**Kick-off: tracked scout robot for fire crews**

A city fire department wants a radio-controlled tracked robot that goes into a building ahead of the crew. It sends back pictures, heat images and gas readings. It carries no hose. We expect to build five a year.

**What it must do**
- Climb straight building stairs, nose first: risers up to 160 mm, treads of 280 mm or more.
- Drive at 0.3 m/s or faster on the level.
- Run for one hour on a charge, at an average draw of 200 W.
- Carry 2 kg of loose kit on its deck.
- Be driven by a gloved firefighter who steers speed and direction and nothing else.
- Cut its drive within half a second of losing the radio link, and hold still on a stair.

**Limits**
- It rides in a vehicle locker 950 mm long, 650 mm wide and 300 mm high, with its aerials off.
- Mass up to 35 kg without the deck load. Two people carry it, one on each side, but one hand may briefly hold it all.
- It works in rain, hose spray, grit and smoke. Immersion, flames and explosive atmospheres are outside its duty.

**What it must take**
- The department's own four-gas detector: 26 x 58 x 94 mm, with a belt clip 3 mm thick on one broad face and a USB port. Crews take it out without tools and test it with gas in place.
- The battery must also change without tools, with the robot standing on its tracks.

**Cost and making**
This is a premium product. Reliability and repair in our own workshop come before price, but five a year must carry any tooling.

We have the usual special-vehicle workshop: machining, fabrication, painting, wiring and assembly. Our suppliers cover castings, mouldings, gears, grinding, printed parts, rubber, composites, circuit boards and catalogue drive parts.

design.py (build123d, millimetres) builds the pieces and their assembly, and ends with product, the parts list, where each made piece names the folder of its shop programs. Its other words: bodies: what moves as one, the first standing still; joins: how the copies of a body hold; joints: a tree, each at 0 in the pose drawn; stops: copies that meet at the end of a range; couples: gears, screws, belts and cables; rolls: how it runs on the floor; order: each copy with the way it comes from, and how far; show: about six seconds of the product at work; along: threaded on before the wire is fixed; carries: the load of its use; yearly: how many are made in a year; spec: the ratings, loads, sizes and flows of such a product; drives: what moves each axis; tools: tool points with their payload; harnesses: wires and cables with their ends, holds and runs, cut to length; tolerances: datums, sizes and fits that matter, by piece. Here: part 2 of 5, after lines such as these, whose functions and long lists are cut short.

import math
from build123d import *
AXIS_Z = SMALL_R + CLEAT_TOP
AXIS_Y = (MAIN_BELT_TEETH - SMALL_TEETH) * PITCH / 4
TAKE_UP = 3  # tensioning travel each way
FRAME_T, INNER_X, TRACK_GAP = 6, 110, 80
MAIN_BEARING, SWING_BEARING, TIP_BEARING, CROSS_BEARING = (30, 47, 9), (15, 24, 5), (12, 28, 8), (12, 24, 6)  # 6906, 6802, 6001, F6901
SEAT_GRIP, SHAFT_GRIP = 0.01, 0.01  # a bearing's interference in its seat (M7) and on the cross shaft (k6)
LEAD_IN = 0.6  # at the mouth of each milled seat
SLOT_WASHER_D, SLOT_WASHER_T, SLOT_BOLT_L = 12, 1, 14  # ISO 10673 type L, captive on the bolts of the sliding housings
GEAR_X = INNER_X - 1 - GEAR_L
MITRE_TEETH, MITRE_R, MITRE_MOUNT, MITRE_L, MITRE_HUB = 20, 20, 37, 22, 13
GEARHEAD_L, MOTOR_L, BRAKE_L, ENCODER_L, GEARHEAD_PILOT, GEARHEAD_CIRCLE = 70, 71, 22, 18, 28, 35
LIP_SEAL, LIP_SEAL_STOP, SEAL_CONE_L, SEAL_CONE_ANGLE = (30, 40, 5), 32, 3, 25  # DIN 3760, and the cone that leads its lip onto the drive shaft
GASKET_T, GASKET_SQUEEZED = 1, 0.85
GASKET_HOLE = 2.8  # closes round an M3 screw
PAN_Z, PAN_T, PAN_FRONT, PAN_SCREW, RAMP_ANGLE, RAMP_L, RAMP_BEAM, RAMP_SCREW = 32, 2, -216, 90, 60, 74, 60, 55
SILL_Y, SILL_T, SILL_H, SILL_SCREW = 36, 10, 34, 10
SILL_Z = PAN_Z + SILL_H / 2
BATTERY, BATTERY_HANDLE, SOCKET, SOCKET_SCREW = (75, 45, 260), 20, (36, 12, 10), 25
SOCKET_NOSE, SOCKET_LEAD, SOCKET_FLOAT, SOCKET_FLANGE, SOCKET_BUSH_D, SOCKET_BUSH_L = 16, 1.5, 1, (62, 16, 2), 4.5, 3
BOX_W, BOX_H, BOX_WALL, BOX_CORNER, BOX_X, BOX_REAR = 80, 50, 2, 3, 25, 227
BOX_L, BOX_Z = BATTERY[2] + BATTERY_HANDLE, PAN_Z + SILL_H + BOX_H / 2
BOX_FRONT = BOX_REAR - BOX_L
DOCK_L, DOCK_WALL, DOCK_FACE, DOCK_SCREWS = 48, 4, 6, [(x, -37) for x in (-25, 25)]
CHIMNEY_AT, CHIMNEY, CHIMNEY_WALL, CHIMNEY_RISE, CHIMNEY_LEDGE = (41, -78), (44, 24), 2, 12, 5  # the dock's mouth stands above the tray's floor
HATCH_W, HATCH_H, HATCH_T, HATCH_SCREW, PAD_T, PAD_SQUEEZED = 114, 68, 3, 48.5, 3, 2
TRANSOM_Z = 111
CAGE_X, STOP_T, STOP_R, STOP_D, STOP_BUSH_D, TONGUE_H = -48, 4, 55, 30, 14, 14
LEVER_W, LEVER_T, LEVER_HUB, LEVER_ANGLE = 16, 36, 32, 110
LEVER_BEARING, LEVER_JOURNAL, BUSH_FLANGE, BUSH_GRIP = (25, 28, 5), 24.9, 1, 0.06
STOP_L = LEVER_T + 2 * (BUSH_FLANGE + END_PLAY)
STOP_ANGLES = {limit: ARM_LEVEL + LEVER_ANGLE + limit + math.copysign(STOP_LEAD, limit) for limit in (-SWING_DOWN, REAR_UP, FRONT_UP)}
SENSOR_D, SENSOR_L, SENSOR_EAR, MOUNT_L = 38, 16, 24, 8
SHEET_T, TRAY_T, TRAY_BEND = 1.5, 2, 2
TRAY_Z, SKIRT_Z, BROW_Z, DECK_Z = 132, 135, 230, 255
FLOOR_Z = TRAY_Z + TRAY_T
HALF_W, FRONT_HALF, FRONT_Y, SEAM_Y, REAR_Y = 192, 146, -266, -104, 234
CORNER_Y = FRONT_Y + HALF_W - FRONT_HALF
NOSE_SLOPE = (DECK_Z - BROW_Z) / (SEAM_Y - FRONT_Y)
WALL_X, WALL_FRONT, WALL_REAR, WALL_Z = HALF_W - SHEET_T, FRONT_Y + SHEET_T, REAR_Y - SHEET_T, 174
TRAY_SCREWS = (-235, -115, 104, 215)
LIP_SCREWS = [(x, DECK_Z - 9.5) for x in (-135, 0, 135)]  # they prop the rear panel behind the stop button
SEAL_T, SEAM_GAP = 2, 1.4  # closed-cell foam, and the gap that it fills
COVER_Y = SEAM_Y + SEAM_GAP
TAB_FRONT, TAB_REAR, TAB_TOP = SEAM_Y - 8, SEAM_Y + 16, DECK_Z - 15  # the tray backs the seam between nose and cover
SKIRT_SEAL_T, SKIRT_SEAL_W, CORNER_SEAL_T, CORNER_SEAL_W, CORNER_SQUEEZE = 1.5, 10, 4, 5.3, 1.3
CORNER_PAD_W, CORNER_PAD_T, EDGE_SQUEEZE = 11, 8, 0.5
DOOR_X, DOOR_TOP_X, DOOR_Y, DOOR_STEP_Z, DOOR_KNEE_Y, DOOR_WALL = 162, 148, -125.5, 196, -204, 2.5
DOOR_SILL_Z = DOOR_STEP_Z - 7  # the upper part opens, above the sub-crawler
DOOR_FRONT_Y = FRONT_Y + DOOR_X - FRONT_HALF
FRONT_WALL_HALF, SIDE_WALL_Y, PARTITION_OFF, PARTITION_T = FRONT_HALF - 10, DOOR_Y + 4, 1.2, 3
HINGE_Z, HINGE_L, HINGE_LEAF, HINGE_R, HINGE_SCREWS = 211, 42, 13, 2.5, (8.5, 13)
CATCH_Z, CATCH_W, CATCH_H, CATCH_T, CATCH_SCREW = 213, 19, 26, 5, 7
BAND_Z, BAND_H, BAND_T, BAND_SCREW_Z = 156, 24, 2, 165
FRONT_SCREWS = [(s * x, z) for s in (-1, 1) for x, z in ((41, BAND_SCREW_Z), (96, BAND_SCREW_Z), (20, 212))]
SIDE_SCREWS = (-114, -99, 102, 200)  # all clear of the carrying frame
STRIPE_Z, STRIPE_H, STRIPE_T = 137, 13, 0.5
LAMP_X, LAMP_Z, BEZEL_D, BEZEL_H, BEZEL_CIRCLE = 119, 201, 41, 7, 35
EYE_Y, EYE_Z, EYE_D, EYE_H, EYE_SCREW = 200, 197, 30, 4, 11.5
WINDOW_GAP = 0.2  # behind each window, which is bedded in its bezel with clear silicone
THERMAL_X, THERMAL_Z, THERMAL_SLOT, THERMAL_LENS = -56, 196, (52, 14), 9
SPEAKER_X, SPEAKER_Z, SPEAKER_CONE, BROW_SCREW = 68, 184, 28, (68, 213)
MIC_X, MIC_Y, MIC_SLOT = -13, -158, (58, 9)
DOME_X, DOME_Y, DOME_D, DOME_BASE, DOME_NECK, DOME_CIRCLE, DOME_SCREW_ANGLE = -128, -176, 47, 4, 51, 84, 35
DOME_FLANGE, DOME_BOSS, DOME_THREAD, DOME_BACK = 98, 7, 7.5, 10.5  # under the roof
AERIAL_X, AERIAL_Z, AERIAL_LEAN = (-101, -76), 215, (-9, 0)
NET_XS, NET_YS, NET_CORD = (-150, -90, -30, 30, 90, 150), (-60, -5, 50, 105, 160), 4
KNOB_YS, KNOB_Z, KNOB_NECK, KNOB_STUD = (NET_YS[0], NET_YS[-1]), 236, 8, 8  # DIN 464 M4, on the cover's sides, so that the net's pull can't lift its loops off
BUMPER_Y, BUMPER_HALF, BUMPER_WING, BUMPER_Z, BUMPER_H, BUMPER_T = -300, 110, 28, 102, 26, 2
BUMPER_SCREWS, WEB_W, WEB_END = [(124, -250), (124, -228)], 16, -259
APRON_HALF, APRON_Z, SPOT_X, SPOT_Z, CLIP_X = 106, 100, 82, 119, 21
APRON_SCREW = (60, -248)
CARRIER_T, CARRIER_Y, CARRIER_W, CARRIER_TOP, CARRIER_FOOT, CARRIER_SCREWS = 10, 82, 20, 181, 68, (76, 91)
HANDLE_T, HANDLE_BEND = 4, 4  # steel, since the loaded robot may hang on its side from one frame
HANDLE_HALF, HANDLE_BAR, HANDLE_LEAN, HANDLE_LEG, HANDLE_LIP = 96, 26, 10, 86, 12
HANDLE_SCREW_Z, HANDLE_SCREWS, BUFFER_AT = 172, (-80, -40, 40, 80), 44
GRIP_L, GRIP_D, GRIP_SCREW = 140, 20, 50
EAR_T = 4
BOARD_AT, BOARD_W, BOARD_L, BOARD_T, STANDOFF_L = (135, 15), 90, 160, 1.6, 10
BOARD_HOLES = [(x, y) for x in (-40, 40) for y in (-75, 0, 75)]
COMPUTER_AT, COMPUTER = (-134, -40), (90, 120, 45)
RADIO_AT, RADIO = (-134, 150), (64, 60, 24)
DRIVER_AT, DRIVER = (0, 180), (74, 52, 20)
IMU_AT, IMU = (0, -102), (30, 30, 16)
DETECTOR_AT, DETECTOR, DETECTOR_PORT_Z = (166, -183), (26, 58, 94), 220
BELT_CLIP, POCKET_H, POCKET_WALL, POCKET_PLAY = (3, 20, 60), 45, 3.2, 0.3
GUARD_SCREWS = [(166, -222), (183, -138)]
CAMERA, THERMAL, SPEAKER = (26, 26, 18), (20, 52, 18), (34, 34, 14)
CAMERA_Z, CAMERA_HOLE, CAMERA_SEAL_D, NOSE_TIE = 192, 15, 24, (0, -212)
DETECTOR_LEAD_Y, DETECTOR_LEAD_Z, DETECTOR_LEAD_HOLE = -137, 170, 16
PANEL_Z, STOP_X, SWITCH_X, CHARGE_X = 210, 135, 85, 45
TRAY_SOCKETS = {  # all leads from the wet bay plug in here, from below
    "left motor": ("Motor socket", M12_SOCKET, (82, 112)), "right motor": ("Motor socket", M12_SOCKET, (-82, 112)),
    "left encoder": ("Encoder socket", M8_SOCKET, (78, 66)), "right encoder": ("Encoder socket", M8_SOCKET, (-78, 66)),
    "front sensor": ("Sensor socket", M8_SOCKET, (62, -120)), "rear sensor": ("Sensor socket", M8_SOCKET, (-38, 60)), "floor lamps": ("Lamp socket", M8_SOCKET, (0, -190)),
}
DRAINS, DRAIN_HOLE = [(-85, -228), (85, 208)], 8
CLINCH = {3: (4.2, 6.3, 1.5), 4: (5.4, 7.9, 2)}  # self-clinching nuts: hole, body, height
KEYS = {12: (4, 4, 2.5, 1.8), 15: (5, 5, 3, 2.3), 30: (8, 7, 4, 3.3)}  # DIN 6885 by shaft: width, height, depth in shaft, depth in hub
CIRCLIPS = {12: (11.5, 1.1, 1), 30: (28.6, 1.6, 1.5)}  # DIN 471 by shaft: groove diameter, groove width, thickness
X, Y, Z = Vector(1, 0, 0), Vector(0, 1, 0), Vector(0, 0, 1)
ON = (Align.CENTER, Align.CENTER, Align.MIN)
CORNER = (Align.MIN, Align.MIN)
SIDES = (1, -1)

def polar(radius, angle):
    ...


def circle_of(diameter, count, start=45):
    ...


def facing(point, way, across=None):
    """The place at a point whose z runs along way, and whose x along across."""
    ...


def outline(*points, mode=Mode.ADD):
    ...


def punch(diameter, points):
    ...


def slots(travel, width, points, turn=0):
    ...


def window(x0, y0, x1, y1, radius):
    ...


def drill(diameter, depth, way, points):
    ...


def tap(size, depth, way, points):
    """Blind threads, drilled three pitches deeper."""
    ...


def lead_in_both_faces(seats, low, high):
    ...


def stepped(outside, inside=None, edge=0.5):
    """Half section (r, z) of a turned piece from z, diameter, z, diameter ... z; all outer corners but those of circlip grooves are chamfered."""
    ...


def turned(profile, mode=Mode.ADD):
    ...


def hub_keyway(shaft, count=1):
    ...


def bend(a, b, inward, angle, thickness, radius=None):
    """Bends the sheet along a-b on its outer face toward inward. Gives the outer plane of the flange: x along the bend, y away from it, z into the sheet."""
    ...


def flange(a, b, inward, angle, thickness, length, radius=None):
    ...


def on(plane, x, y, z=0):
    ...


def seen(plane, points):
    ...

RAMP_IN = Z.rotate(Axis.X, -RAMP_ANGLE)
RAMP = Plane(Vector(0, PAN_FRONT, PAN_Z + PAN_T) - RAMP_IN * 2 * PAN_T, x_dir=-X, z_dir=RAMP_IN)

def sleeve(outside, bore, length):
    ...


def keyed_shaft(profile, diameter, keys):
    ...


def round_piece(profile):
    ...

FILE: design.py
def make_transom():  # the rear cross member, and the mouth of the battery box
    top, under, foot = TRANSOM_Z + SILL_H / 2, TRANSOM_Z - SILL_H / 2, BOX_Z - HATCH_H / 2
    with BuildPart() as transom:
        with BuildSketch() as face:
            outline(*[p for s in SIDES for p in ((s * INNER_X, top), (s * INNER_X, under), (BOX_X + s * HATCH_W / 2, under), (BOX_X + s * HATCH_W / 2, foot))[::s]])
            fillet([v for v in face.vertices() if abs(v.X) < INNER_X - 1], 4)
            with Locations((BOX_X, BOX_Z)):
                RectangleRounded(BOX_W + 0.2, BOX_H + 0.2, BOX_CORNER, mode=Mode.SUBTRACT)
            window(8 - PAN_SCREW, under + 8, BOX_X - HATCH_W / 2 - 2, top - 8, 5)
            punch(5, [(BOX_X + s * HATCH_SCREW, BOX_Z) for s in SIDES])
            punch(4, [(s * PAN_SCREW, TRANSOM_Z) for s in SIDES])
        extrude(amount=SILL_T)
        for s in SIDES:
            tap(5, 12, -s * X, [(s * INNER_X, TRANSOM_Z + k * SILL_SCREW, SILL_T / 2) for k in SIDES])
    return transom.part


def make_stop_plate():
    """Two of them ride on the lever and hold its pads; their tongues take the torque to a sill. x points to the middle of the robot."""
    foot, tongue, sill = PAN_Z + 1 - AXIS_Z, SILL_Z - AXIS_Z, AXIS_Y - SILL_Y
    root, tip = sill - SILL_T / 2 - TAKE_UP - 2, sill + SILL_T / 2
    low, high = tongue - TONGUE_H / 2, tongue + TONGUE_H / 2
    with BuildPart() as plate:
        with BuildSketch() as blank:
            outline((-16, foot), (root - 30, foot), (root, low), (tip, low), (tip, high), (root, high), (72, 12), (58, 32), (-4, 65), (-20, 60), (-28.5, 5), (-28.5, -3))
            fillet(blank.vertices(), 3)
            punch(LEVER_BEARING[1], [(0, 0)])
            punch(6.2, [polar(STOP_R, 180 - angle) for angle in STOP_ANGLES.values()])
            punch(3, [(s * SENSOR_EAR, 0) for s in SIDES])
            punch(20, [(10, 34)])
        extrude(amount=STOP_T / 2, both=True)
        lead_in_both_faces({LEVER_BEARING[1]: [(0, 0)]}, -STOP_T / 2, STOP_T / 2)
    return plate.part


def make_stop_lever():
    half = LEVER_T / 2 + LEVER_BEARING[2]
    with BuildPart() as lever:
        with BuildSketch() as shape:
            Circle(LEVER_HUB / 2)
            with PolarLocations(0, 1, LEVER_ANGLE):
                RectangleRounded(STOP_R + 3, LEVER_W, 3, align=(Align.MIN, Align.CENTER))
            fillet([v for v in shape.vertices() if 1 < v.Y and math.hypot(v.X, v.Y) < LEVER_HUB], 8)
        extrude(amount=LEVER_T / 2, both=True)
        turned(stepped((-half, LEVER_JOURNAL, half), edge=LEAD_IN))
        Hole(7.5)
        lead_in_both_faces({15: [(0, 0)]}, -half, half)
        hub_keyway(15, 2)
        for s in SIDES:
            drill(5, LEVER_HUB, s * X, [(0, 0, 0)])  # a set screw on each key
    return lever.part


STOP_BUSH = sleeve(STOP_BUSH_D, 6.2, STOP_L)


def make_stop_bush():
    return round_piece(STOP_BUSH)


def make_stop_buffer():
    with BuildPart() as pad:
        Cylinder(STOP_D / 2, LEVER_T, align=ON)
        Hole(STOP_BUSH_D / 2)
    return pad.part


def make_belly_pan():
    """It is cut back beside the gear cases, and for a spanner at the rear housings."""
    under, narrow, wide, tail, rear = PAN_Z - PAN_T, GEAR_X - 16, INNER_X - 4, PAN_SCREW + 7, BOX_REAR - PAN_T
    foot, top, notch = PAN_Z + PAN_T, TRANSOM_Z + 9, HATCH_W / 2 + 1
    with BuildPart() as pan:
        with BuildSketch(Plane.XY.offset(under)):
            outline(*[(s * x, y) for s in SIDES for x, y in ((narrow, PAN_FRONT), (narrow, -68), (wide, -68), (wide, 70), (tail, 80), (tail, rear))[::s]])
            punch(4.5, [(s * PAN_SCREW, k * SILL_Y) for s in SIDES for k in SIDES])
            punch(8, [(0, y) for y in (-120, 0, 120)])  # drains
        extrude(amount=PAN_T)
        flange((narrow, PAN_FRONT, under), (-narrow, PAN_FRONT, under), Z, RAMP_ANGLE, PAN_T, RAMP_L)
        drill(4.8, PAN_T, RAMP_IN, [on(RAMP, s * RAMP_SCREW, RAMP_BEAM) for s in SIDES])
        wall = bend((-tail, rear, under), (tail, rear, under), Z, 90, PAN_T)
        behind = lambda points: seen(wall, [(x, 0, z) for x, z in points])
        with BuildSketch(wall):
            outline(*behind([p for s in SIDES for p in ((s * tail, foot), (s * tail, top), (BOX_X + s * notch, top), (BOX_X + s * notch, BOX_Z - HATCH_H / 2 - 1))[::s]]))
            punch(4.8, behind([(s * PAN_SCREW, TRANSOM_Z) for s in SIDES]))
        extrude(amount=PAN_T)
    return pan.part


# The battery slides in from behind. For all pieces of its box, y is up and z runs forward from the face that the pack stops on
BOX_FACE = Plane((BOX_X, BOX_FRONT, BOX_Z), x_dir=X, z_dir=-Y)
PACK_DROP = (BOX_H - BATTERY[1]) / 2 - BOX_WALL  # the pack lies on the tube's floor, and the socket is in line with it there
PACK_FACE = BOX_FACE.shift_origin(on(BOX_FACE, 0, -PACK_DROP))
DOCK_COLLAR, DOCK_TOP = -SILL_Y - SILL_T / 2 - BOX_FRONT, TRAY_Z - SEAM_GAP - BOX_Z
DOCK_DRAIN = Vector(0, -BOX_H / 2 - DOCK_WALL, DOCK_L / 2)


def chimney_outline(grow, mode=Mode.ADD):
    RectangleRounded(CHIMNEY[0] + 2 * grow, CHIMNEY[1] + 2 * grow, 5 + grow, mode=mode)


def make_battery_tube():
    with BuildPart() as tube:
        with BuildSketch():
            RectangleRounded(BOX_W, BOX_H, BOX_CORNER)
            offset(amount=-BOX_WALL, mode=Mode.SUBTRACT)
        extrude(amount=-BOX_L)
    return tube.part


def make_battery_dock():  # closes the tube, holds the socket, and leads its wires up a chimney, which water on the tray's floor can't enter
    foot, rim = -BOX_H / 2 - DOCK_WALL, FLOOR_Z + CHIMNEY_RISE - BOX_Z
    flue = Plane(BOX_FACE.to_local_coords(Vector(*CHIMNEY_AT, BOX_Z)), x_dir=X, z_dir=Y)
    with BuildPart() as dock:
        with BuildSketch(Plane.XY.offset(-DOCK_COLLAR)):
            Rectangle(BOX_W + 2 * DOCK_WALL, BOX_H + 2 * DOCK_WALL)
        extrude(amount=DOCK_COLLAR + DOCK_L)
        for grow, height, mode in ((CHIMNEY_LEDGE, DOCK_TOP, Mode.ADD), (0, rim, Mode.ADD), (-CHIMNEY_WALL, rim, Mode.SUBTRACT)):
            with BuildSketch(flue):
                chimney_outline(grow)
            extrude(amount=height, mode=mode)
        fillet(dock.edges().group_by(Axis.Y)[-1], 0.8)
        with BuildSketch(Plane.XY.offset(-DOCK_COLLAR)):
            with Locations((0, foot)):
                RectangleRounded(BOX_W - 10, 30, 5)
            punch(4.5, DOCK_SCREWS)
        extrude(amount=DOCK_FACE)
        with BuildSketch():
            RectangleRounded(BOX_W + 0.4, BOX_H + 0.4, BOX_CORNER)
        extrude(amount=-DOCK_COLLAR, mode=Mode.SUBTRACT)
        with BuildSketch(Plane((0, -PACK_DROP, 0))):
            Rectangle(*(size + 2 * SOCKET_FLOAT + 0.4 for size in SOCKET[:2]))
            with Locations((SOCKET_SCREW, 0), (-SOCKET_SCREW, 0)):
                Circle(1.15)
        extrude(amount=DOCK_FACE, mode=Mode.SUBTRACT)
        with Locations((0, 0, DOCK_FACE)):
            Box(BOX_W, BOX_H, DOCK_L - DOCK_FACE - DOCK_WALL, align=ON, mode=Mode.SUBTRACT)
        drill(DRAIN_HOLE, DOCK_WALL, Y, [DOCK_DRAIN])
        drill(2 * DRAIN_HOLE, DOCK_WALL, Y, [DOCK_DRAIN + Y * TRAY_T])  # a sump round the drain valve
    return dock.part


def make_dock_seal():
    with BuildPart() as seal:
        with BuildSketch():
            chimney_outline(CHIMNEY_LEDGE)
            chimney_outline(0, Mode.SUBTRACT)
        extrude(amount=SEAL_T)
    return seal.part


def hatch_plate(thickness):
    with BuildPart() as plate:
        with BuildSketch():
            RectangleRounded(HATCH_W, HATCH_H, 4)
            punch(5.5, [(s * HATCH_SCREW, 0) for s in SIDES])
        extrude(amount=thickness)
    return plate.part


def make_battery_hatch():
    return hatch_plate(HATCH_T)


def make_battery_pad():  # seals the hatch, and presses the pack into its socket
    return hatch_plate(PAD_T)


# ---- Upper body

NOSE_TOP = Plane((0, FRONT_Y, BROW_Z), x_dir=X, z_dir=(0, -NOSE_SLOPE, 1))
CHAMFER_FACE = Plane((DOOR_X, DOOR_FRONT_Y, 0), x_dir=X + Y, z_dir=X - Y)
DOOR_ALONG = Vector(HALF_W - DOOR_X, DOOR_KNEE_Y - DOOR_FRONT_Y).normalized()
DOOR_FACE = Plane((DOOR_X, DOOR_FRONT_Y, 0), x_dir=DOOR_ALONG, z_dir=DOOR_ALONG.cross(Z))
CATCH_OFF = CATCH_W / 2 + 0.5
LEDGE_SCREW = on(CHAMFER_FACE, 37, DOOR_STEP_Z, -3.6)


def on_nose(x, y):
    return Vector(x, y, BROW_Z + (y - FRONT_Y) * NOSE_SLOPE)


def ears(size):
    """The two fixing holes of a bought unit."""
    return [(0, s * (size[1] / 2 + 5)) for s in SIDES]


DOME_PLACE, DOME_SCREWS = facing(on_nose(DOME_X, DOME_Y), NOSE_TOP.z_dir, X), circle_of(DOME_CIRCLE, 3, DOME_SCREW_ANGLE)
UNITS = [  # what is screwed to the tray: name, size, place
    ("Computer", COMPUTER, Pos(*COMPUTER_AT, FLOOR_Z)),
    ("Radio", RADIO, facing((*RADIO_AT, FLOOR_Z), Z, Y)),
    ("Motor driver", DRIVER, Pos(*DRIVER_AT, FLOOR_Z)),
    ("Inertial sensor", IMU, Pos(*IMU_AT, FLOOR_Z)),
    ("Camera", CAMERA, facing((0, WALL_FRONT + TRAY_T, CAMERA_Z), Y, Z)),
    ("Camera", CAMERA, facing((0, WALL_REAR - TRAY_T, PANEL_Z), -Y, Z)),
    *[("Camera", CAMERA, facing((s * (WALL_X - TRAY_T), EYE_Y, EYE_Z), -s * X, Z)) for s in SIDES],
    ("Thermal camera", THERMAL[1::-1], facing((THERMAL_X, WALL_FRONT + TRAY_T, THERMAL_Z), Y, Z)),
    ("Loudspeaker", SPEAKER, facing((SPEAKER_X, WALL_FRONT + TRAY_T, SPEAKER_Z), Y, Z)),
]


def on_floor(place):
    return Plane(place).z_dir == Z


TRAY_NUTS = [  # thread, the side on which the nuts stand, their places
    *[(3, -s * X, [(s * (WALL_X - TRAY_T), y, BAND_SCREW_Z) for y in SIDE_SCREWS]) for s in SIDES],
    (3, Y, [(x, WALL_FRONT + TRAY_T, z) for x, z in (*FRONT_SCREWS, BROW_SCREW)]),
    (3, -Y, [(x, WALL_REAR - TRAY_T, z) for x, z in LIP_SCREWS]),
    (3, -Z, [(*p, TRAY_Z) for p in GUARD_SCREWS] + [on(Plane(place), *ear, -TRAY_T) for _, size, place in UNITS if on_floor(place) for ear in ears(size)]),
    (4, Z, [(s * x, y, FLOOR_Z) for s in SIDES for x, y in (*BUMPER_SCREWS, APRON_SCREW)]),
]
TRAY_STUDS = [place * Pos(*ear, -TRAY_T) for _, size, place in UNITS if not on_floor(place) for ear in ears(size)]


def make_tray():  # floor, rear panel and the walls that the shell is screwed to
    back = TRAY_T + TRAY_BEND
    x, front, rear, foot = WALL_X - back, WALL_FRONT + back, WALL_REAR - back, TRAY_Z + back
    wall_half, wall_y = FRONT_WALL_HALF, SIDE_WALL_Y
    tab = [(TAB_REAR, WALL_Z), (TAB_REAR, TAB_TOP), (TAB_FRONT, TAB_TOP), (TAB_FRONT, WALL_Z)]
    half = [(wall_half, front), (wall_half, front + 3), (wall_half + 3, front + 3), (wall_half + 3, FRONT_Y), (FRONT_HALF, FRONT_Y), (HALF_W, CORNER_Y),
            (HALF_W, wall_y - 3), (x - 3, wall_y - 3), (x - 3, wall_y), (x, wall_y), (x, rear - 2), (x - 2, rear)]
    with BuildPart() as tray:
        with BuildSketch(Plane.XY.offset(TRAY_Z)):
            outline(*[(s * u, y) for s in SIDES for u, y in half[::s]])
            with Locations(CHIMNEY_AT):
                chimney_outline(1, Mode.SUBTRACT)
            for _, size, at in TRAY_SOCKETS.values():
                punch(size[0] + 0.3, [at])
            punch(DRAIN_HOLE, DRAINS)
            punch(3.4, [(s * (INNER_X + FRAME_T / 2), y) for s in SIDES for y in TRAY_SCREWS])
            punch(4.2, [(BOARD_AT[0] + u, BOARD_AT[1] + v) for u, v in BOARD_HOLES])
        extrude(amount=TRAY_T)
        for s in SIDES:
            wall = bend(*[(s * x, y, TRAY_Z) for y in (rear - 2, wall_y)[::s]], Z, 90, TRAY_T, TRAY_BEND)
            with BuildSketch(wall):
                outline(*seen(wall, [(s * WALL_X, y, z) for y, z in ((wall_y, foot), (rear - 2, foot), (rear - 2, EYE_Z + 16), (EYE_Y - 26, EYE_Z + 16), (EYE_Y - 40, WALL_Z), *tab, (wall_y, WALL_Z))]))
                slots(40, 15, seen(wall, [(s * WALL_X, EYE_Y, EYE_Z + 10)]), 90)  # the camera looks out here, and its bezel's nuts slide in
            extrude(amount=TRAY_T)
        wall = bend((wall_half, front, TRAY_Z), (-wall_half, front, TRAY_Z), Z, 90, TRAY_T, TRAY_BEND)
        ahead = lambda points: seen(wall, [(u, 0, z) for u, z in points])
        with BuildSketch(wall):
            outline(*ahead([(s * u, z) for s in SIDES for u, z in ((wall_half, foot), (wall_half, WALL_Z), (95, WALL_Z), (95, BROW_Z - 4))[::s]]))
            punch(CAMERA_HOLE, ahead([(0, CAMERA_Z)]))
            punch(SPEAKER_CONE, ahead([(SPEAKER_X, SPEAKER_Z)]))
            slots(THERMAL_SLOT[0] - THERMAL_SLOT[1] - 2, THERMAL_SLOT[1], ahead([(THERMAL_X, THERMAL_Z)]), 90)
        extrude(amount=TRAY_T)
        wall = bend((2 - x, rear, TRAY_Z), (x - 2, rear, TRAY_Z), Z, 90, TRAY_T, TRAY_BEND)
        with BuildSketch(wall):
            outline(*ahead([(s * u, z) for s in SIDES for u, z in ((x - 2, foot), (x - 2, foot + 2), (WALL_X - 0.4, foot + 2), (WALL_X - 0.4, DECK_Z - 4))[::s]]))
            punch(22.3, ahead([(STOP_X, PANEL_Z), (SWITCH_X, PANEL_Z)]))  # IEC 60947-5-1
            punch(16.2, ahead([(CHARGE_X, PANEL_Z)]))
            punch(CAMERA_HOLE, ahead([(0, PANEL_Z)]))
            punch(6.5, ahead([(u, AERIAL_Z) for u in AERIAL_X]))  # SMA bulkhead
        extrude(amount=TRAY_T)
        for size, out, points in TRAY_NUTS:
            drill(CLINCH[size][0], TRAY_T, -out, points)
        with Locations(*TRAY_STUDS):
            Cylinder(1.5, TRAY_T, align=ON, mode=Mode.SUBTRACT)
    return tray.part


def make_cover():
    back = 2 * SHEET_T
    x, front, rear = HALF_W - back, COVER_Y + back, REAR_Y - back
    with BuildPart() as cover:
        with BuildSketch(Plane.XY.offset(DECK_Z)) as deck:
            outline((-x, front), (x, front), (x, rear), (-x, rear))
            chamfer(deck.vertices(), 1)
        extrude(amount=-SHEET_T)
        flange((1 - x, front, DECK_Z), (x - 1, front, DECK_Z), -Z, 90, SHEET_T, 11)
        flange((x - 1, rear, DECK_Z), (1 - x, rear, DECK_Z), -Z, 90, SHEET_T, 11)
        for s in SIDES:
            wall = bend(*[(s * x, y, DECK_Z) for y in (front + 1, rear - 1)[::s]], -Z, 90, SHEET_T)
            beside = lambda points: seen(wall, [(0, y, z) for y, z in points])
            with BuildSketch(wall):
                top = DECK_Z - back
                outline(*beside([(front + 1, top), (COVER_Y, top - 2), (COVER_Y, SKIRT_Z), (REAR_Y, SKIRT_Z), (REAR_Y, top - 2), (rear - 1, top)]))
                punch(4, beside([(y, BAND_SCREW_Z) for y in SIDE_SCREWS[1:]]))
                punch(13, beside([(EYE_Y, EYE_Z)]))
                punch(CLINCH[3][0], beside([(EYE_Y, EYE_Z + k * EYE_SCREW) for k in SIDES]))
                punch(CLINCH[4][0], beside([(y, KNOB_Z) for y in KNOB_YS]))
            extrude(amount=SHEET_T)
        drill(4, SHEET_T, -Y, [(u, REAR_Y, z) for u, z in LIP_SCREWS])
    return cover.part


def make_nose():
    """The sloping top, with a skirt on each side of its plan; the left corner is open for the door."""
    gap, relief, mitres = 0.7, 1, (1, 2, 3)
    plan = [(-HALF_W, SEAM_Y, SKIRT_Z), (-HALF_W, CORNER_Y, SKIRT_Z), (-FRONT_HALF, FRONT_Y, SKIRT_Z), (FRONT_HALF, FRONT_Y, SKIRT_Z), (DOOR_X - gap, DOOR_FRONT_Y - gap, None),
            (DOOR_TOP_X - gap, DOOR_FRONT_Y + DOOR_X - DOOR_TOP_X - gap, None), (DOOR_TOP_X - gap, DOOR_Y + gap, None), (HALF_W, DOOR_Y + gap, SKIRT_Z), (HALF_W, SEAM_Y, DECK_Z - 14)]
    corners, up = [on_nose(x, y) for x, y, _ in plan], NOSE_TOP.z_dir
    ways = [(b - a).normalized() for a, b in zip(corners, corners[1:] + corners[:1])]
    angles = [way.cross(Z).get_angle(up) if low else 0 for way, (_, _, low) in zip(ways, plan)]
    backs = [2 * SHEET_T * math.tan(math.radians(angle / 2)) for angle in angles]
    flat = [p + (ways[k] * backs[k - 1] - ways[k - 1] * backs[k]) / ways[k - 1].cross(ways[k]).dot(up) for k, p in enumerate(corners)]
    with BuildPart() as nose:
        with BuildSketch(NOSE_TOP):
            outline(*seen(NOSE_TOP, flat))
            slots(MIC_SLOT[0] - MIC_SLOT[1], MIC_SLOT[1], seen(NOSE_TOP, [on_nose(MIC_X, MIC_Y)]), 90)
            punch(DOME_NECK + 0.6, seen(NOSE_TOP, [DOME_PLACE.position]))
            punch(3.4, seen(NOSE_TOP, [(DOME_PLACE * Pos(p)).position for p in DOME_SCREWS]))
        extrude(amount=-SHEET_T)
        for k, (a, b, angle, (_, _, low)) in enumerate(zip(flat, flat[1:] + flat[:1], angles, plan)):
            if low:
                way, length = (b - a).normalized(), (b - a).length - 2 * relief
                wall = bend(a + way * relief, b - way * relief, -up, angle, SHEET_T)
                p, q = (corners[j % len(plan)] - Z * 6 + way * s * (2 if low > SKIRT_Z else gap * (j in mitres)) for j, s in ((k, 1), (k + 1, -1)))
                with BuildSketch(wall):
                    outline((0, 0), (length, 0), *seen(wall, [q, (q.X, q.Y, low), (p.X, p.Y, low), p]))
                extrude(amount=SHEET_T)
        with BuildSketch(Plane.XZ.offset(-FRONT_Y)):
            with Locations(*FRONT_SCREWS, BROW_SCREW):
                Circle(1.9)
            with Locations((0, CAMERA_Z)):
                Circle(CAMERA_SEAL_D / 2 + 0.5)
            with Locations((THERMAL_X, THERMAL_Z)):
                SlotOverall(*THERMAL_SLOT, rotation=90)
            with Locations((LAMP_X, LAMP_Z), (-LAMP_X, LAMP_Z)):
                Circle(12)
                with Locations(*circle_of(BEZEL_CIRCLE, 4)):
                    Circle(1.7)
            with Locations((SPEAKER_X, SPEAKER_Z)), Locations(*[p for ring in range(4) for p in circle_of(9 * ring, 6 * ring or 1, 0) if p[1] > -3]):
                Circle(1)
        extrude(amount=-SHEET_T, mode=Mode.SUBTRACT)
        for s in SIDES:
            drill(4.5, SHEET_T, -s * X, [(s * HALF_W, SIDE_SCREWS[0], BAND_SCREW_Z)])
        drill(3.4, SHEET_T, -X, [(HALF_W, DOOR_Y + HINGE_SCREWS[0], HINGE_Z + s * HINGE_SCREWS[1]) for s in SIDES])
        drill(3.4, SHEET_T, -CHAMFER_FACE.z_dir, [on(CHAMFER_FACE, -CATCH_OFF, CATCH_Z + s * CATCH_SCREW) for s in SIDES])
    return nose.part


def corner_prism(knee, low, high):
    rear = DOOR_Y - 0.5
    with BuildSketch(Plane.XY.offset(low)) as plan:
        outline((DOOR_TOP_X, DOOR_FRONT_Y + DOOR_X - DOOR_TOP_X), (DOOR_X, DOOR_FRONT_Y), (HALF_W, knee), (HALF_W, rear), (DOOR_TOP_X, rear))
    extrude(plan.sketch, amount=high - low)


def corner_room(face, low, high, mode=Mode.ADD):
    start = on(face, -30, 0, -DOOR_WALL)
    knee = start + face.x_dir * ((HALF_W - DOOR_WALL - start.X) / face.x_dir.X)
    with BuildSketch(Plane.XY.offset(low)) as plan:
        outline((start.X, start.Y), (knee.X, knee.Y), (knee.X, SEAM_Y), (start.X, SEAM_Y))
    extrude(plan.sketch, amount=high - low, mode=mode)


def make_detector_door():
    with BuildPart() as door:
        corner_prism(CORNER_Y, DOOR_SILL_Z + 0.5, DOOR_STEP_Z)
        corner_prism(DOOR_KNEE_Y, DOOR_STEP_Z, DECK_Z)
        split(bisect_by=NOSE_TOP, keep=Keep.BOTTOM)
        with BuildPart(mode=Mode.SUBTRACT):
            corner_room(DOOR_FACE, DOOR_SILL_Z, DECK_Z)
            split(bisect_by=NOSE_TOP.offset(-DOOR_WALL), keep=Keep.BOTTOM)
        drill(3.4, DOOR_WALL, -X, [(HALF_W, DOOR_Y - HINGE_SCREWS[0], HINGE_Z + s * HINGE_SCREWS[1]) for s in SIDES])
        drill(3.4, DOOR_WALL, -DOOR_FACE.z_dir, [on(DOOR_FACE, CATCH_OFF, CATCH_Z + s * CATCH_SCREW) for s in SIDES])
        drill(2.3, 8, -Z, [LEDGE_SCREW])  # port for test gas, shut by a screw
    return door.part


PARTITION_TOP = Plane(NOSE_TOP.origin - Z * (SHEET_T + SEAM_GAP), x_dir=X, z_dir=NOSE_TOP.z_dir)


def partition_side(off, inset=SHEET_T + SEAM_GAP):
    """A line beside the door's edge, under the nose."""
    knee, rear = DOOR_FRONT_Y + DOOR_X - DOOR_TOP_X - off * math.tan(math.radians(22.5)), DOOR_Y - 0.5 + off
    return [tuple(on(CHAMFER_FACE, -off, 0, -inset))[:2], (DOOR_TOP_X - off, knee), (DOOR_TOP_X - off, rear), (HALF_W - inset, rear)]


PARTITION = partition_side(PARTITION_OFF) + partition_side(PARTITION_OFF + PARTITION_T)[::-1]
DETECTOR_LEAD = Vector(DOOR_TOP_X - PARTITION_OFF, DETECTOR_LEAD_Y, DETECTOR_LEAD_Z)


def make_detector_guard():
    floor = FLOOR_Z + EAR_T
    with BuildPart() as guard:
        corner_prism(CORNER_Y, FLOOR_Z, DOOR_SILL_Z)
        corner_room(CHAMFER_FACE, floor, DOOR_SILL_Z, Mode.SUBTRACT)
        with BuildSketch(Plane.XY.offset(FLOOR_Z)):  # a partition, sealed all round, keeps the sampled air and the rain off the electronics
            outline(*PARTITION)
        extrude(amount=DECK_Z - FLOOR_Z)
        split(bisect_by=PARTITION_TOP, keep=Keep.BOTTOM)
        with BuildSketch(Plane.XY.offset(FLOOR_Z)):
            outline(*partition_side(PARTITION_OFF), (PARTITION[3][0], CORNER_Y))
        extrude(amount=EAR_T)
        drill(DETECTOR_LEAD_HOLE, PARTITION_T, -X, [DETECTOR_LEAD])  # the plug passes, then a split grommet shuts it round the lead
        with BuildSketch(CHAMFER_FACE):  # the gas comes in here, and the lowest row drains the floor
            with Locations(*[(6 + 5.5 * (column + row % 2 / 2), floor + 2 + 4.9 * row) for row in range(10) for column in range(6)]):
                Circle(1.8)
        extrude(amount=-DOOR_WALL, mode=Mode.SUBTRACT)
        width, length = (size + 2 * POCKET_PLAY for size in DETECTOR[:2])
        with BuildPart() as pocket:  # with a funnel, and a notch for the belt clip, so that the detector goes in one way only
            with BuildSketch(Plane((*DETECTOR_AT, floor))):
                RectangleRounded(width + 2 * POCKET_WALL, length + 2 * POCKET_WALL, 4 + POCKET_WALL)
                RectangleRounded(width, length, 4, mode=Mode.SUBTRACT)
            extrude(amount=POCKET_H - EAR_T)
            chamfer(pocket.faces().sort_by(Axis.Z)[-1].inner_wires()[0].edges(), POCKET_WALL - 0.8)
            with BuildSketch(Plane((*DETECTOR_AT, floor), x_dir=Y, z_dir=X)):
                outline(*[(s * (BELT_CLIP[1] / 2 + play), z) for s in SIDES for play, z in ((0.5, 0), (0.5, POCKET_H - 12), (4, POCKET_H))[::s]])
            extrude(amount=width, mode=Mode.SUBTRACT)
        drill(3.4, EAR_T, Z, [(*p, FLOOR_Z) for p in GUARD_SCREWS])
    return guard.part


def flat_piece(points, thickness):
    with BuildPart() as piece:
        with BuildSketch():
            outline(*points)
        extrude(amount=thickness)
    return piece.part


def make_partition_seal():
    return flat_piece(seen(NOSE_TOP, [on_nose(*p) for p in PARTITION]), SEAL_T)


def partition_end_seal(corner):
    return strip(PARTITION_T, round(on_nose(*corner).Z - FLOOR_Z - 3.5), SEAL_T)


def make_front_edge_seal():
    return partition_end_seal(PARTITION[0])


def make_rear_edge_seal():
    return partition_end_seal(PARTITION[3])


def skirt_seal(side, rest):
    """On the tray's floor, where the nose's skirt has no wall behind it."""
    edge = lambda off: [(FRONT_WALL_HALF + 0.2, FRONT_Y + off), (FRONT_HALF - off * math.tan(math.radians(22.5)), FRONT_Y + off), *rest(off)]
    return flat_piece([(side * x, y) for x, y in edge(0) + edge(SKIRT_SEAL_W)[::-1]], SKIRT_SEAL_T)


def make_left_skirt_seal():
    return skirt_seal(1, lambda off: partition_side(PARTITION_OFF + PARTITION_T, off)[:1])


def make_right_skirt_seal():
    return skirt_seal(-1, lambda off: [(HALF_W - off, CORNER_Y + off * math.tan(math.radians(22.5))), (HALF_W - off, SIDE_WALL_Y - 0.2)])


CORNER_SEAL_Z = FLOOR_Z + CORNER_PAD_T - EDGE_SQUEEZE


def make_corner_seal():  # between the rear panel and each side of the cover
    return strip(CORNER_SEAL_W, DECK_Z - 3 - CORNER_SEAL_Z, CORNER_SEAL_T)


def make_corner_pad():  # plugs the relief between the tray's bends in each rear corner, under the corner seal
    wall, rear, skin, wall_end = WALL_X - TRAY_T + EDGE_SQUEEZE, WALL_REAR - TRAY_T + EDGE_SQUEEZE, WALL_X + CORNER_SQUEEZE, WALL_REAR - TRAY_T - CORNER_SEAL_T - EDGE_SQUEEZE
    with BuildPart() as pad:
        with BuildSketch():
            outline((wall - CORNER_PAD_W, rear), (wall - CORNER_PAD_W, rear - CORNER_PAD_W), (wall, rear - CORNER_PAD_W), (wall, wall_end), (skin, wall_end), (skin, rear))
        extrude(amount=CORNER_PAD_T / 2, both=True)
    return pad.part


def ring_gasket(outside, bore, thickness, hole, points):
    with BuildPart() as gasket:
        with BuildSketch():
            Circle(outside / 2)
            punch(bore, [(0, 0)])
            punch(hole, points)
        extrude(amount=thickness)
    return gasket.part


def make_lamp_gasket():
    return ring_gasket(BEZEL_D, 24, GASKET_T, GASKET_HOLE, circle_of(BEZEL_CIRCLE, 4))


def make_camera_gasket():
    return ring_gasket(EYE_D, 14, GASKET_T, GASKET_HOLE, circle_of(2 * EYE_SCREW, 2, 0))


def make_dome_seal():  # the camera's three bosses set its squeeze
    return ring_gasket(DOME_FLANGE, DOME_NECK + 0.6, SEAL_T, DOME_BOSS + 0.4, DOME_SCREWS)


def make_speaker_gasket():
    with BuildPart() as gasket:
        with BuildSketch():
            RectangleRounded(SPEAKER[0], SPEAKER[1] + 18, 3)
            punch(SPEAKER_CONE, [(0, 0)])
            punch(GASKET_HOLE, ears(SPEAKER))
        extrude(amount=GASKET_T)
    return gasket.part

def make_front_camera_seal():  # in the nose's hole, between the tray's wall and the smoked panel
    return disc(CAMERA_SEAL_D, SEAL_T, CAMERA_HOLE)


def make_lens_seal():  # fills the slot round the thermal camera's two lenses
    with BuildPart() as seal:
        with BuildSketch():
            SlotOverall(THERMAL_SLOT[0] - 1, THERMAL_SLOT[1] + 1)
            punch(10.4, [(s * THERMAL_LENS, 0) for s in SIDES])
        extrude(amount=SEAL_T)
    return seal.part


def make_front_panel():
    top = BAND_Z + BAND_H
    with BuildPart() as panel:
        with BuildSketch():
            outline(*[(s * x, z) for s in SIDES for x, z in ((FRONT_HALF, BAND_Z), (FRONT_HALF, top), (39, top), (26, 218))[::s]])
            punch(3.8, FRONT_SCREWS)
            slots(THERMAL_SLOT[0] - THERMAL_SLOT[1], THERMAL_SLOT[1] + 2, [(THERMAL_X, THERMAL_Z)], 90)
        extrude(amount=BAND_T)
    return panel.part


def side_band(start):
    with BuildPart() as band:
        with BuildSketch():
            with Locations((start, BAND_Z)):
                Rectangle(REAR_Y - start, BAND_H, align=CORNER)
            slots(1.5, 3.6, [(y, BAND_SCREW_Z) for y in SIDE_SCREWS])
        extrude(amount=BAND_T)
    return band.part


def strip(length, height, thickness):
    with BuildPart() as piece:
        with BuildSketch():
            Rectangle(length, height, align=(Align.CENTER, Align.MIN))
        extrude(amount=thickness)
    return piece.part


SHORT_L, CORNER_L = 19, 64


def make_left_band():
    return side_band(DOOR_Y + 1)


def make_right_band():
    return side_band(CORNER_Y)


def make_seam_seal():  # fills the seam over the deck and down both sides, where it bears on the tray's tabs
    inside, under, top = WALL_X - EDGE_SQUEEZE, TAB_TOP - EDGE_SQUEEZE, DECK_Z - 1
    with BuildPart() as seal:
        with BuildSketch() as arch:
            outline(*[(s * x, z) for s in SIDES for x, z in ((HALF_W, top), (HALF_W, STRIPE_Z), (inside, STRIPE_Z), (inside, under))[::s]])
            fillet(arch.vertices().group_by(Axis.Y)[-1], 2)
        extrude(amount=SEAL_T)
    return seal.part


def make_short_band():
    return strip(SHORT_L, BAND_H, BAND_T)


def make_corner_band():
    return strip(CORNER_L, BAND_H, BAND_T)


def make_front_reflector():
    return strip(2 * FRONT_HALF, STRIPE_H, STRIPE_T)


def make_side_reflector():
    return strip(REAR_Y - COVER_Y - 0.6, STRIPE_H, STRIPE_T)


def make_nose_reflector():
    return strip(SEAM_Y - CORNER_Y - 1, STRIPE_H, STRIPE_T)


def make_corner_reflector():
    return strip(CORNER_L, STRIPE_H, STRIPE_T)


def make_short_reflector():
    return strip(SHORT_L, STRIPE_H, STRIPE_T)


LAMP_BEZEL = stepped((0, BEZEL_D, BEZEL_H - 2.5, 28.5, BEZEL_H), (0, 28, BAND_T + WINDOW_GAP, 24, BEZEL_H), 0.8)
CAMERA_BEZEL = stepped((0, EYE_D, EYE_H), (0, 17, BAND_T + WINDOW_GAP, 14, EYE_H), 0.6)


def make_lamp_bezel():
    with BuildPart() as bezel:
        turned(LAMP_BEZEL)
        with Locations(*circle_of(BEZEL_CIRCLE, 4)):
            Hole(1.7)
    return bezel.part


def make_camera_bezel():
    with BuildPart() as bezel:
        turned(CAMERA_BEZEL)
        with Locations(*circle_of(2 * EYE_SCREW, 2, 0)):
            Hole(1.7)
    return bezel.part


def disc(diameter, thickness, bore=0):
    with BuildPart() as piece:
        Cylinder(diameter / 2, thickness, align=ON)
        if bore:
            Hole(bore / 2)
    return piece.part


def make_lamp_window():
    return disc(27.4, BAND_T)


def make_camera_window():
    return disc(16.4, BAND_T)


def make_bumper():
    t, top = BUMPER_T, BUMPER_Z + BUMPER_H
    back = 2 * t * math.tan(math.radians(22.5))
    half, wing = BUMPER_HALF - back, BUMPER_WING * math.sqrt(2) - 2 * back
    leg_end, foot_start = BUMPER_SCREWS[1][1] + 7, BUMPER_SCREWS[0][1] - 7
    with BuildPart() as bumper:
        with BuildSketch(Plane.XZ.offset(-BUMPER_Y)):
            outline(*[(s * x, z) for s in SIDES for x, z in ((half, top), (half, BUMPER_Z), (44, BUMPER_Z), (38, BUMPER_Z - 2))[::s]])
            for s in SIDES:
                window(s * 37, BUMPER_Z + 6, s * (half - 9), top - 6, 3)
        extrude(amount=-t)
        for s in SIDES:
            slant = bend(*[(s * half, BUMPER_Y, z) for z in (BUMPER_Z, top)[::s]], Y, 45, t)
            with BuildSketch(slant):
                Rectangle(BUMPER_H, wing, align=CORNER)
                window(6, 9, BUMPER_H - 6, wing - 7, 3)
            extrude(amount=t)
            flange(on(slant, 0, wing), on(slant, BUMPER_H, wing), slant.z_dir, 45, t, leg_end - BUMPER_Y - BUMPER_WING - back)
            flange(*[(s * (BUMPER_HALF + BUMPER_WING), y, top) for y in (leg_end, foot_start)[::s]], -s * X, 90, t, 17)
        drill(4.8, t, -Z, [(s * x, y, TRAY_Z) for s in SIDES for x, y in BUMPER_SCREWS])
    return bumper.part


def make_bumper_web():  # welded behind the lower bar, it carries the robot's full push
    x, y, slant = BUMPER_HALF + BUMPER_WING, BUMPER_Y + BUMPER_WING, math.tan(math.radians(22.5))
    edge = lambda off: [(s * u, v) for s in SIDES for u, v in ((x - off, WEB_END), (x - off, y + off * slant), (BUMPER_HALF - off * slant, BUMPER_Y + off))[::s]]
    with BuildPart() as web:
        with BuildSketch() as plan:
            outline(*edge(BUMPER_T), *edge(BUMPER_T + WEB_W)[::-1])
            fillet(plan.vertices(), 3)
        extrude(amount=BUMPER_T)
    return web.part


def make_apron():
    top = TRAY_Z - 2 * BUMPER_T
    with BuildPart() as apron:
        with BuildSketch(Plane.XZ.offset(-FRONT_Y)):
            outline((-APRON_HALF, APRON_Z), (APRON_HALF, APRON_Z), (APRON_HALF, top), (-APRON_HALF, top))
            punch(8.2, [(s * SPOT_X, SPOT_Z) for s in SIDES])
            punch(3.4, [(s * CLIP_X, SPOT_Z) for s in SIDES])
        extrude(amount=-BUMPER_T)
        flange((APRON_HALF, FRONT_Y, top), (-APRON_HALF, FRONT_Y, top), Y, 90, BUMPER_T, 22)
        drill(4.5, BUMPER_T, -Z, [(s * APRON_SCREW[0], APRON_SCREW[1], TRAY_Z) for s in SIDES])
    return apron.part


# ---- Carrying frames


def make_handle_carrier():
    outer, inner = CARRIER_Y + CARRIER_W / 2, CARRIER_Y - CARRIER_W / 2
    with BuildPart() as carrier:
        with BuildSketch():
            with Locations((0, CARRIER_FOOT)):
                RectangleRounded(2 * outer, CARRIER_TOP - CARRIER_FOOT, 2, align=(Align.CENTER, Align.MIN))
            window(-inner, 0, inner, 2 * HANDLE_SCREW_Z - CARRIER_TOP, 5)
            punch(5.5, [(s * CARRIER_Y, z) for s in SIDES for z in CARRIER_SCREWS])
            punch(4, [(y, HANDLE_SCREW_Z) for y in HANDLE_SCREWS])
        extrude(amount=CARRIER_T)
    return carrier.part


HANDLE_KNEE = CARRIER_TOP - HANDLE_BAR + 4
HANDLE_OUT = Z.rotate(Axis.X, -HANDLE_LEAN)
HANDLE_SLANT = Plane(Vector(0, HANDLE_KNEE, HANDLE_T + HANDLE_BEND) - HANDLE_OUT * (HANDLE_T + HANDLE_BEND), x_dir=-X, z_dir=HANDLE_OUT)
HANDLE_SHELF = Plane(on(HANDLE_SLANT, 0, HANDLE_LEG, HANDLE_T + HANDLE_BEND) - Y * (HANDLE_T + HANDLE_BEND), x_dir=-X, z_dir=Y)


def make_carrying_frame():
    """x along the robot, y the height, z outward."""
    with BuildPart() as frame:
        with BuildSketch() as bar:
            outline((-HANDLE_HALF, HANDLE_KNEE), (HANDLE_HALF, HANDLE_KNEE), (HANDLE_HALF, CARRIER_TOP), (-HANDLE_HALF, CARRIER_TOP))
            fillet(bar.vertices().group_by(Axis.Y)[-1], 3)
            punch(4.5, [(y, HANDLE_SCREW_Z) for y in HANDLE_SCREWS])
        extrude(amount=HANDLE_T)
        bend((HANDLE_HALF, HANDLE_KNEE, 0), (-HANDLE_HALF, HANDLE_KNEE, 0), Z, HANDLE_LEAN, HANDLE_T, HANDLE_BEND)
        with BuildSketch(HANDLE_SLANT):
            Rectangle(2 * HANDLE_HALF, HANDLE_LEG, align=(Align.CENTER, Align.MIN))
            window(HANDLE_BAR - HANDLE_HALF, 7, HANDLE_HALF - HANDLE_BAR, HANDLE_LEG - 8, 4)
            punch(4, [(s * (HANDLE_HALF - HANDLE_BAR / 2), BUFFER_AT) for s in SIDES])
        extrude(amount=HANDLE_T)
        bend(on(HANDLE_SLANT, -HANDLE_HALF, HANDLE_LEG), on(HANDLE_SLANT, HANDLE_HALF, HANDLE_LEG), HANDLE_OUT, 90 - HANDLE_LEAN, HANDLE_T, HANDLE_BEND)
        with BuildSketch(HANDLE_SHELF) as shelf:
            Rectangle(2 * HANDLE_HALF, HANDLE_LIP, align=(Align.CENTER, Align.MIN))
            fillet(shelf.vertices().group_by(Axis.Y)[-1], 10)
            punch(3.4, [(s * GRIP_SCREW, HANDLE_LIP / 2) for s in SIDES])
        extrude(amount=HANDLE_T)
    return frame.part


def make_grip():
    with BuildPart() as grip:
        with BuildSketch(Plane.YZ):
            with Locations((0, GRIP_D / 2 - 2)):
                Circle(GRIP_D / 2)
        extrude(amount=GRIP_L / 2, both=True)
        fillet(grip.edges().filter_by(GeomType.CIRCLE), 4)
        split(bisect_by=Plane.XY)
        drill(2.3, 12, Z, [(s * GRIP_SCREW, 0, 0) for s in SIDES])
    return grip.part


def make_control_board():
    with BuildPart() as board:
        with BuildSketch():
            Rectangle(BOARD_W, BOARD_L)
            punch(3.2, BOARD_HOLES)
        extrude(amount=BOARD_T)
    return board.part


# ---- Bought parts

CAP_HEADS = {3: (5.5, 2.5), 4: (7, 3), 5: (8.5, 4), 6: (10, 5)}
BUTTON_HEADS = {3: (5.7, 2), 4: (7.6, 2.5), 5: (9.5, 3)}
HEXAGONS = {3: (5.5, 2.4), 4: (7, 2.8), 5: (8, 3.5), 6: (10, 4), 8: (13, 4)}


def hexagon(flats, start, length, mode=Mode.ADD):
    with BuildSketch(Plane.XY.offset(start)) as shape:
        RegularPolygon(flats / 2, 6, major_radius=False)
    extrude(shape.sketch, amount=length, mode=mode)


def shank(d, length):
    return [(0, -length), (0.38 * d, -length), (d / 2, 0.12 * d - length), (d / 2, 0)]


def make_cap_screw(d, length):
    head, key = CAP_HEADS[d]
    with BuildPart() as screw:
        turned([*shank(d, length), (head / 2, 0), (head / 2, 0.9 * d), (0.45 * head, d), (0, d)])
        hexagon(key, 0.45 * d, d, Mode.SUBTRACT)
    return screw.part


def make_button_screw(d, length):
    head, key = BUTTON_HEADS[d]
    with BuildPart() as screw:
        with BuildSketch(Plane.XZ):
            with BuildLine():
                Polyline((0.21 * head, 0.55 * d), (0, 0.55 * d), *shank(d, length), (head / 2, 0), (head / 2, 0.08 * d))
                RadiusArc((head / 2, 0.08 * d), (0.21 * head, 0.55 * d), -0.6 * head)
            make_face()
        revolve(axis=Axis.Z)
        hexagon(key, 0.22 * d, d, Mode.SUBTRACT)
    return screw.part


def make_hex_bolt(d, length):
    with BuildPart() as bolt:
        turned([*shank(d, length), (0, 0)])
        hexagon(HEXAGONS[d][0], 0, HEXAGONS[d][1])
    return bolt.part


def make_slot_bolt():
    with BuildPart() as bolt:
        turned([*shank(4, SLOT_BOLT_L - SLOT_WASHER_T), (SLOT_WASHER_D / 2, 0), (SLOT_WASHER_D / 2, SLOT_WASHER_T), (0, SLOT_WASHER_T)])
        hexagon(HEXAGONS[4][0], SLOT_WASHER_T, HEXAGONS[4][1])
    return bolt.part


def make_set_screw(d, length):
    with BuildPart() as screw:
        turned([*shank(d, length), (0, 0)])
        hexagon(d / 2, -d / 2, d, Mode.SUBTRACT)
    return screw.part


def make_tapping_screw(d, length):
    with BuildPart() as screw:
        turned([(0, -length), (0.3, -length), (d / 2, 0.8 * d - length), (d / 2, 0), (2.75, 0), (2.75, 1.4), (1.8, 2.4), (0, 2.4)])
        with Locations((0, 0, 1.1)), PolarLocations(0, 2, 0, 180):
            Box(3, 0.7, 2, align=ON, mode=Mode.SUBTRACT)
    return screw.part


def make_nut(d, flats=None, height=None):
    with BuildPart() as nut:
        hexagon(flats or HEXAGONS[d][0], 0, height or HEXAGONS[d][1])
        Hole(d / 2)
    return nut.part


def make_lock_nut(d, height, collar):
    flats = HEXAGONS[d][0]
    with BuildPart() as nut:
        hexagon(flats, 0, height)
        with Locations((0, 0, height)):
            Cone(0.47 * flats, 0.4 * flats, collar, align=ON)
        Hole(d / 2)
    return nut.part


def make_thumb_screw():
    return round_piece([*shank(5, 16), (5, 0), (5, 7.5), (9.5, 7.5), (10, 8), (10, 11), (9.5, 11.5), (0, 11.5)])


def make_net_knob():
    neck = KNOB_NECK / 2
    return round_piece([*shank(4, KNOB_STUD), (neck, 0), (neck, 6), (7.5, 6), (8, 6.5), (8, 9), (7.5, 9.5), (0, 9.5)])


def make_deck_net():  # it lies on the empty deck, with a loop round each knob
    reach, loops = HALF_W + NET_CORD, [(y, KNOB_Z) for y in KNOB_YS]
    with BuildPart() as net:
        with BuildSketch(Plane.XY.offset(DECK_Z)):
            for y in NET_YS:
                with Locations((0, y)):
                    Rectangle(2 * (reach if y in KNOB_YS else NET_XS[-1]), NET_CORD)
            with Locations(*[(x, (NET_YS[0] + NET_YS[-1]) / 2) for x in NET_XS]):
                Rectangle(NET_CORD, NET_YS[-1] - NET_YS[0])
        extrude(amount=NET_CORD)
        for s in SIDES:
            with BuildSketch(Plane.YZ.offset(s * HALF_W)):
                with Locations(*loops):
                    Circle(KNOB_NECK / 2 + NET_CORD)
                    Rectangle(NET_CORD, DECK_Z + NET_CORD - KNOB_Z, align=(Align.CENTER, Align.MIN))
                punch(KNOB_NECK, loops)
            extrude(amount=s * NET_CORD)
    return net.part


def make_dowel(d, length):
    return round_piece(stepped((0, d, length), edge=d / 10))


def make_cable_gland(cable):
    with BuildPart() as gland:
        turned([(0, -8), (6, -8), (6, 5.5), (8.35, 5.5), (8.35, 16), (6, 22), (0, 22)])
        hexagon(15, 0, 3.5)
        Hole(cable / 2 + 0.1)
    return gland.part


def make_bulkhead_socket(size):
    """Its flange, with the O-ring, lies under the floor on z = 0."""
    fixing, _, length, flats, thickness, nose, reach = size
    with BuildPart() as socket:
        turned(stepped((0, fixing, length)))
        turned(stepped((-reach, nose, 0)))
        hexagon(flats, -thickness, thickness)
        Cylinder(fixing / 2, thickness)
        drill(nose - 2.5, reach - thickness, Z, [(0, 0, -reach)])
    return socket.part


def make_drain_valve():
    """A duckbill, pushed in from below with its thin lip first; its slit lies shut."""
    neck = DRAIN_HOLE / 2
    with BuildPart() as valve:
        turned([(0, -9), (neck - 0.5, -9), (neck - 0.5, -1.5), (neck + 2, -1.5), (neck + 2, 0), (neck, 0), (neck, TRAY_T), (neck + 0.8, TRAY_T), (neck, TRAY_T + 0.6),
                (neck - 1.5, TRAY_T + 0.6), (neck - 1.5, -3), (0, -8)])
        with BuildSketch(Plane.XZ):
            for s in SIDES:
                outline((s * 0.5, -9), (s * neck, -9), (s * neck, -2.5))
        extrude(amount=neck, both=True, mode=Mode.SUBTRACT)
    return valve.part


def make_lever_bush():
    bore, seat, length = LEVER_BEARING
    return round_piece(stepped((-BUSH_FLANGE, 35, 0, seat + BUSH_GRIP, length - BUSH_FLANGE), (-BUSH_FLANGE, bore, length - BUSH_FLANGE), 0.3))


def make_sensor_mount():
    with BuildPart() as mount:
        turned([*shank(3, STOP_T), (4, 0), (4, MOUNT_L), (0, MOUNT_L)])
        drill(3, 4.5, -Z, [(0, 0, MOUNT_L)])
    return mount.part


def make_clinch_nut(d):
    hole, body, height = CLINCH[d]
    return round_piece([(d / 2, -0.9), (hole / 2, -0.9), (hole / 2, 0), (body / 2, 0), (body / 2, height), (d / 2, height)])


def make_key(shaft, length, shape=SlotOverall):
    """Lies on the keyway's floor, along x."""
    with BuildPart() as key:
        with BuildSketch():
            shape(length, KEYS[shaft][0])
        extrude(amount=KEYS[shaft][1])
    return key.part


def make_circlip(shaft):
    groove, _, thickness = CIRCLIPS[shaft]
    with BuildPart() as clip:
        with BuildSketch():
            Circle(0.55 * shaft + 1)
            eyes = [(groove / 2 + 1.7, s * 2.4) for s in SIDES]
            with Locations(*eyes):
                Circle(1.8)
            punch(1.6, eyes)
            punch(groove, [(0, 0)])
            Rectangle(shaft, 1.6, align=(Align.MIN, Align.CENTER), mode=Mode.SUBTRACT)
        extrude(amount=thickness)
    return clip.part


def race(size):
    return size[0] + 0.32 * (size[1] - size[0])


def make_inner_ring(size):
    return disc(race(size), size[2], size[0])


def ball_row(size, play=0, mode=Mode.ADD):
    with Locations((0, 0, size[2] / 2)):
        Torus((size[0] + size[1]) / 4, 0.15 * (size[1] - size[0]) + play, mode=mode)


def make_cross_inner_ring():
    with BuildPart() as ring:
        add(make_inner_ring(CROSS_BEARING))
        ball_row(CROSS_BEARING, 0.06, Mode.SUBTRACT)
    return ring.part


def make_outer_ring(size, lip=0):
    """With its balls and seals."""
    inner, outer, width = race(size) / 2 + 0.05, size[1] / 2, size[2]
    land = outer - 0.16 * (size[1] - size[0])
    with BuildPart() as ring:
        turned([(inner, 0.3), (land, 0.3), (land, 0), (outer, 0), (outer, width), (land, width), (land, width - 0.3), (inner, width - 0.3)])
        if lip:
            turned([(land, 0), (outer + 1.25, 0), (outer + 1.25, lip), (land, lip)])
            ball_row(size)
    return ring.part


def make_lip_seal():
    lip, rim, width = LIP_SEAL[0] / 2, LIP_SEAL[1] / 2, LIP_SEAL[2]
    return round_piece([(lip, 1), (lip + 1.5, 1), (lip + 1.5, 3.5), (rim - 1, 3.5), (rim - 1, 0), (rim, 0), (rim, width), (lip + 0.5, width), (lip, 2)])


def make_mitre_gear():
    """The back of the hub is on z = 0, the cone's apex at the mounting distance."""
    hub = (MAIN_BEARING[0] + SHAFT_GRIP) / 2
    tooth = [(-3, 1.8), (-1, 1.7), (0, 1.45), (1, 1.1), (2, 0.6)]
    with BuildPart() as one:
        for share in (1, 0.68):
            with BuildSketch(Plane((MITRE_R * share, 0, MITRE_MOUNT - MITRE_R * share), x_dir=X + Z, z_dir=Z - X)):
                outline(*[(h * share, s * w * share) for s in SIDES for h, w in tooth[::s]])
        loft(ruled=True)
    with BuildPart() as gear:
        turned([(6, 0), (hub - 0.5, 0), (hub, 0.5), (hub, MITRE_HUB), (17, MITRE_HUB), (18.6, 15), (12.3, 22.4), (11.9, MITRE_L), (6, MITRE_L)])
        with PolarLocations(0, MITRE_TEETH):
            add(one.part)
        hub_keyway(12)
        drill(4, 20, Y, [(0, 0, 7)])
    return gear.part


def make_gearhead():
    with BuildPart() as head:
        turned(stepped((-GEARHEAD_L, 42, 0, GEARHEAD_PILOT - 0.04, 2)))
        drill(12.1, 22, -Z, [(0, 0, 2)])
        drill(16, 4, Z, [(0, 0, -20)])  # the shoulder that keeps its shaft in
        drill(4, 10, -Z, [(*p, 0) for p in circle_of(GEARHEAD_CIRCLE, 4)])
    return head.part


def make_gearhead_shaft():
    return keyed_shaft(stepped((-19.9, 15.8, -16.1, 12, 30)), 12, [(21, 14)])


def make_can(diameter, length):
    return round_piece(stepped((0, diameter, length), edge=1))


def make_angle_sensor():
    with BuildPart() as case:
        Cylinder(SENSOR_D / 2, SENSOR_L, align=ON)
        with BuildSketch():
            SlotCenterToCenter(2 * SENSOR_EAR, 9)
            punch(3.4, [(s * SENSOR_EAR, 0) for s in SIDES])
        extrude(amount=EAR_T)
        Hole(10.05)
    return case.part


def make_angle_sensor_rotor():
    with BuildPart() as rotor:
        turned(stepped((1, 20, SENSOR_L + 0.2, 24, SENSOR_L + 8), (1, 15, SENSOR_L + 8)))
        drill(4, 12, X, [(0, 0, SENSOR_L + 4)])
    return rotor.part


def unit_case(size):
    with BuildSketch() as plan:
        RectangleRounded(size[0], size[1], 3)
    extrude(plan.sketch, amount=size[2])
    with BuildSketch() as foot:
        RectangleRounded(min(size[0] - 8, 24), size[1] + 18, 3)
        punch(3.4, ears(size))
    extrude(foot.sketch, amount=EAR_T)


def make_unit(size, fins=0):
    with BuildPart() as unit:
        unit_case(size)
        if fins:
            with Locations((0, 0, size[2])), GridLocations(7, 0, fins, 1):
                Box(4, size[1] - 12, 10, mode=Mode.SUBTRACT)
    return unit.part


def make_camera():
    with BuildPart() as camera:
        unit_case(CAMERA)
        turned([(0, 0), (7, 0), (4, 2), (0, 0.8)], Mode.SUBTRACT)
    return camera.part


def make_thermal_camera():
    with BuildPart() as camera:
        unit_case((THERMAL[1], THERMAL[0], THERMAL[2]))
        with Locations(*[(s * THERMAL_LENS, 0, -2.5) for s in SIDES]):
            Cylinder(5.5, 3, align=ON)
            Cylinder(4, 1, align=ON, mode=Mode.SUBTRACT)
    return camera.part


def make_loudspeaker():
    with BuildPart() as speaker:
        unit_case(SPEAKER)
        Cone(SPEAKER_CONE / 2, 5, 4, align=ON, mode=Mode.SUBTRACT)
    return speaker.part


def make_block(size, radius):
    with BuildPart() as block:
        Box(*size, align=ON)
        fillet(block.edges().filter_by(Axis.Z), radius)
    return block.part


def make_gas_detector():
    with BuildPart() as detector:
        add(make_block(DETECTOR, 5))
        with Locations(((DETECTOR[0] + BELT_CLIP[0]) / 2, 0, 10)):
            Box(*BELT_CLIP, align=ON)
    return detector.part
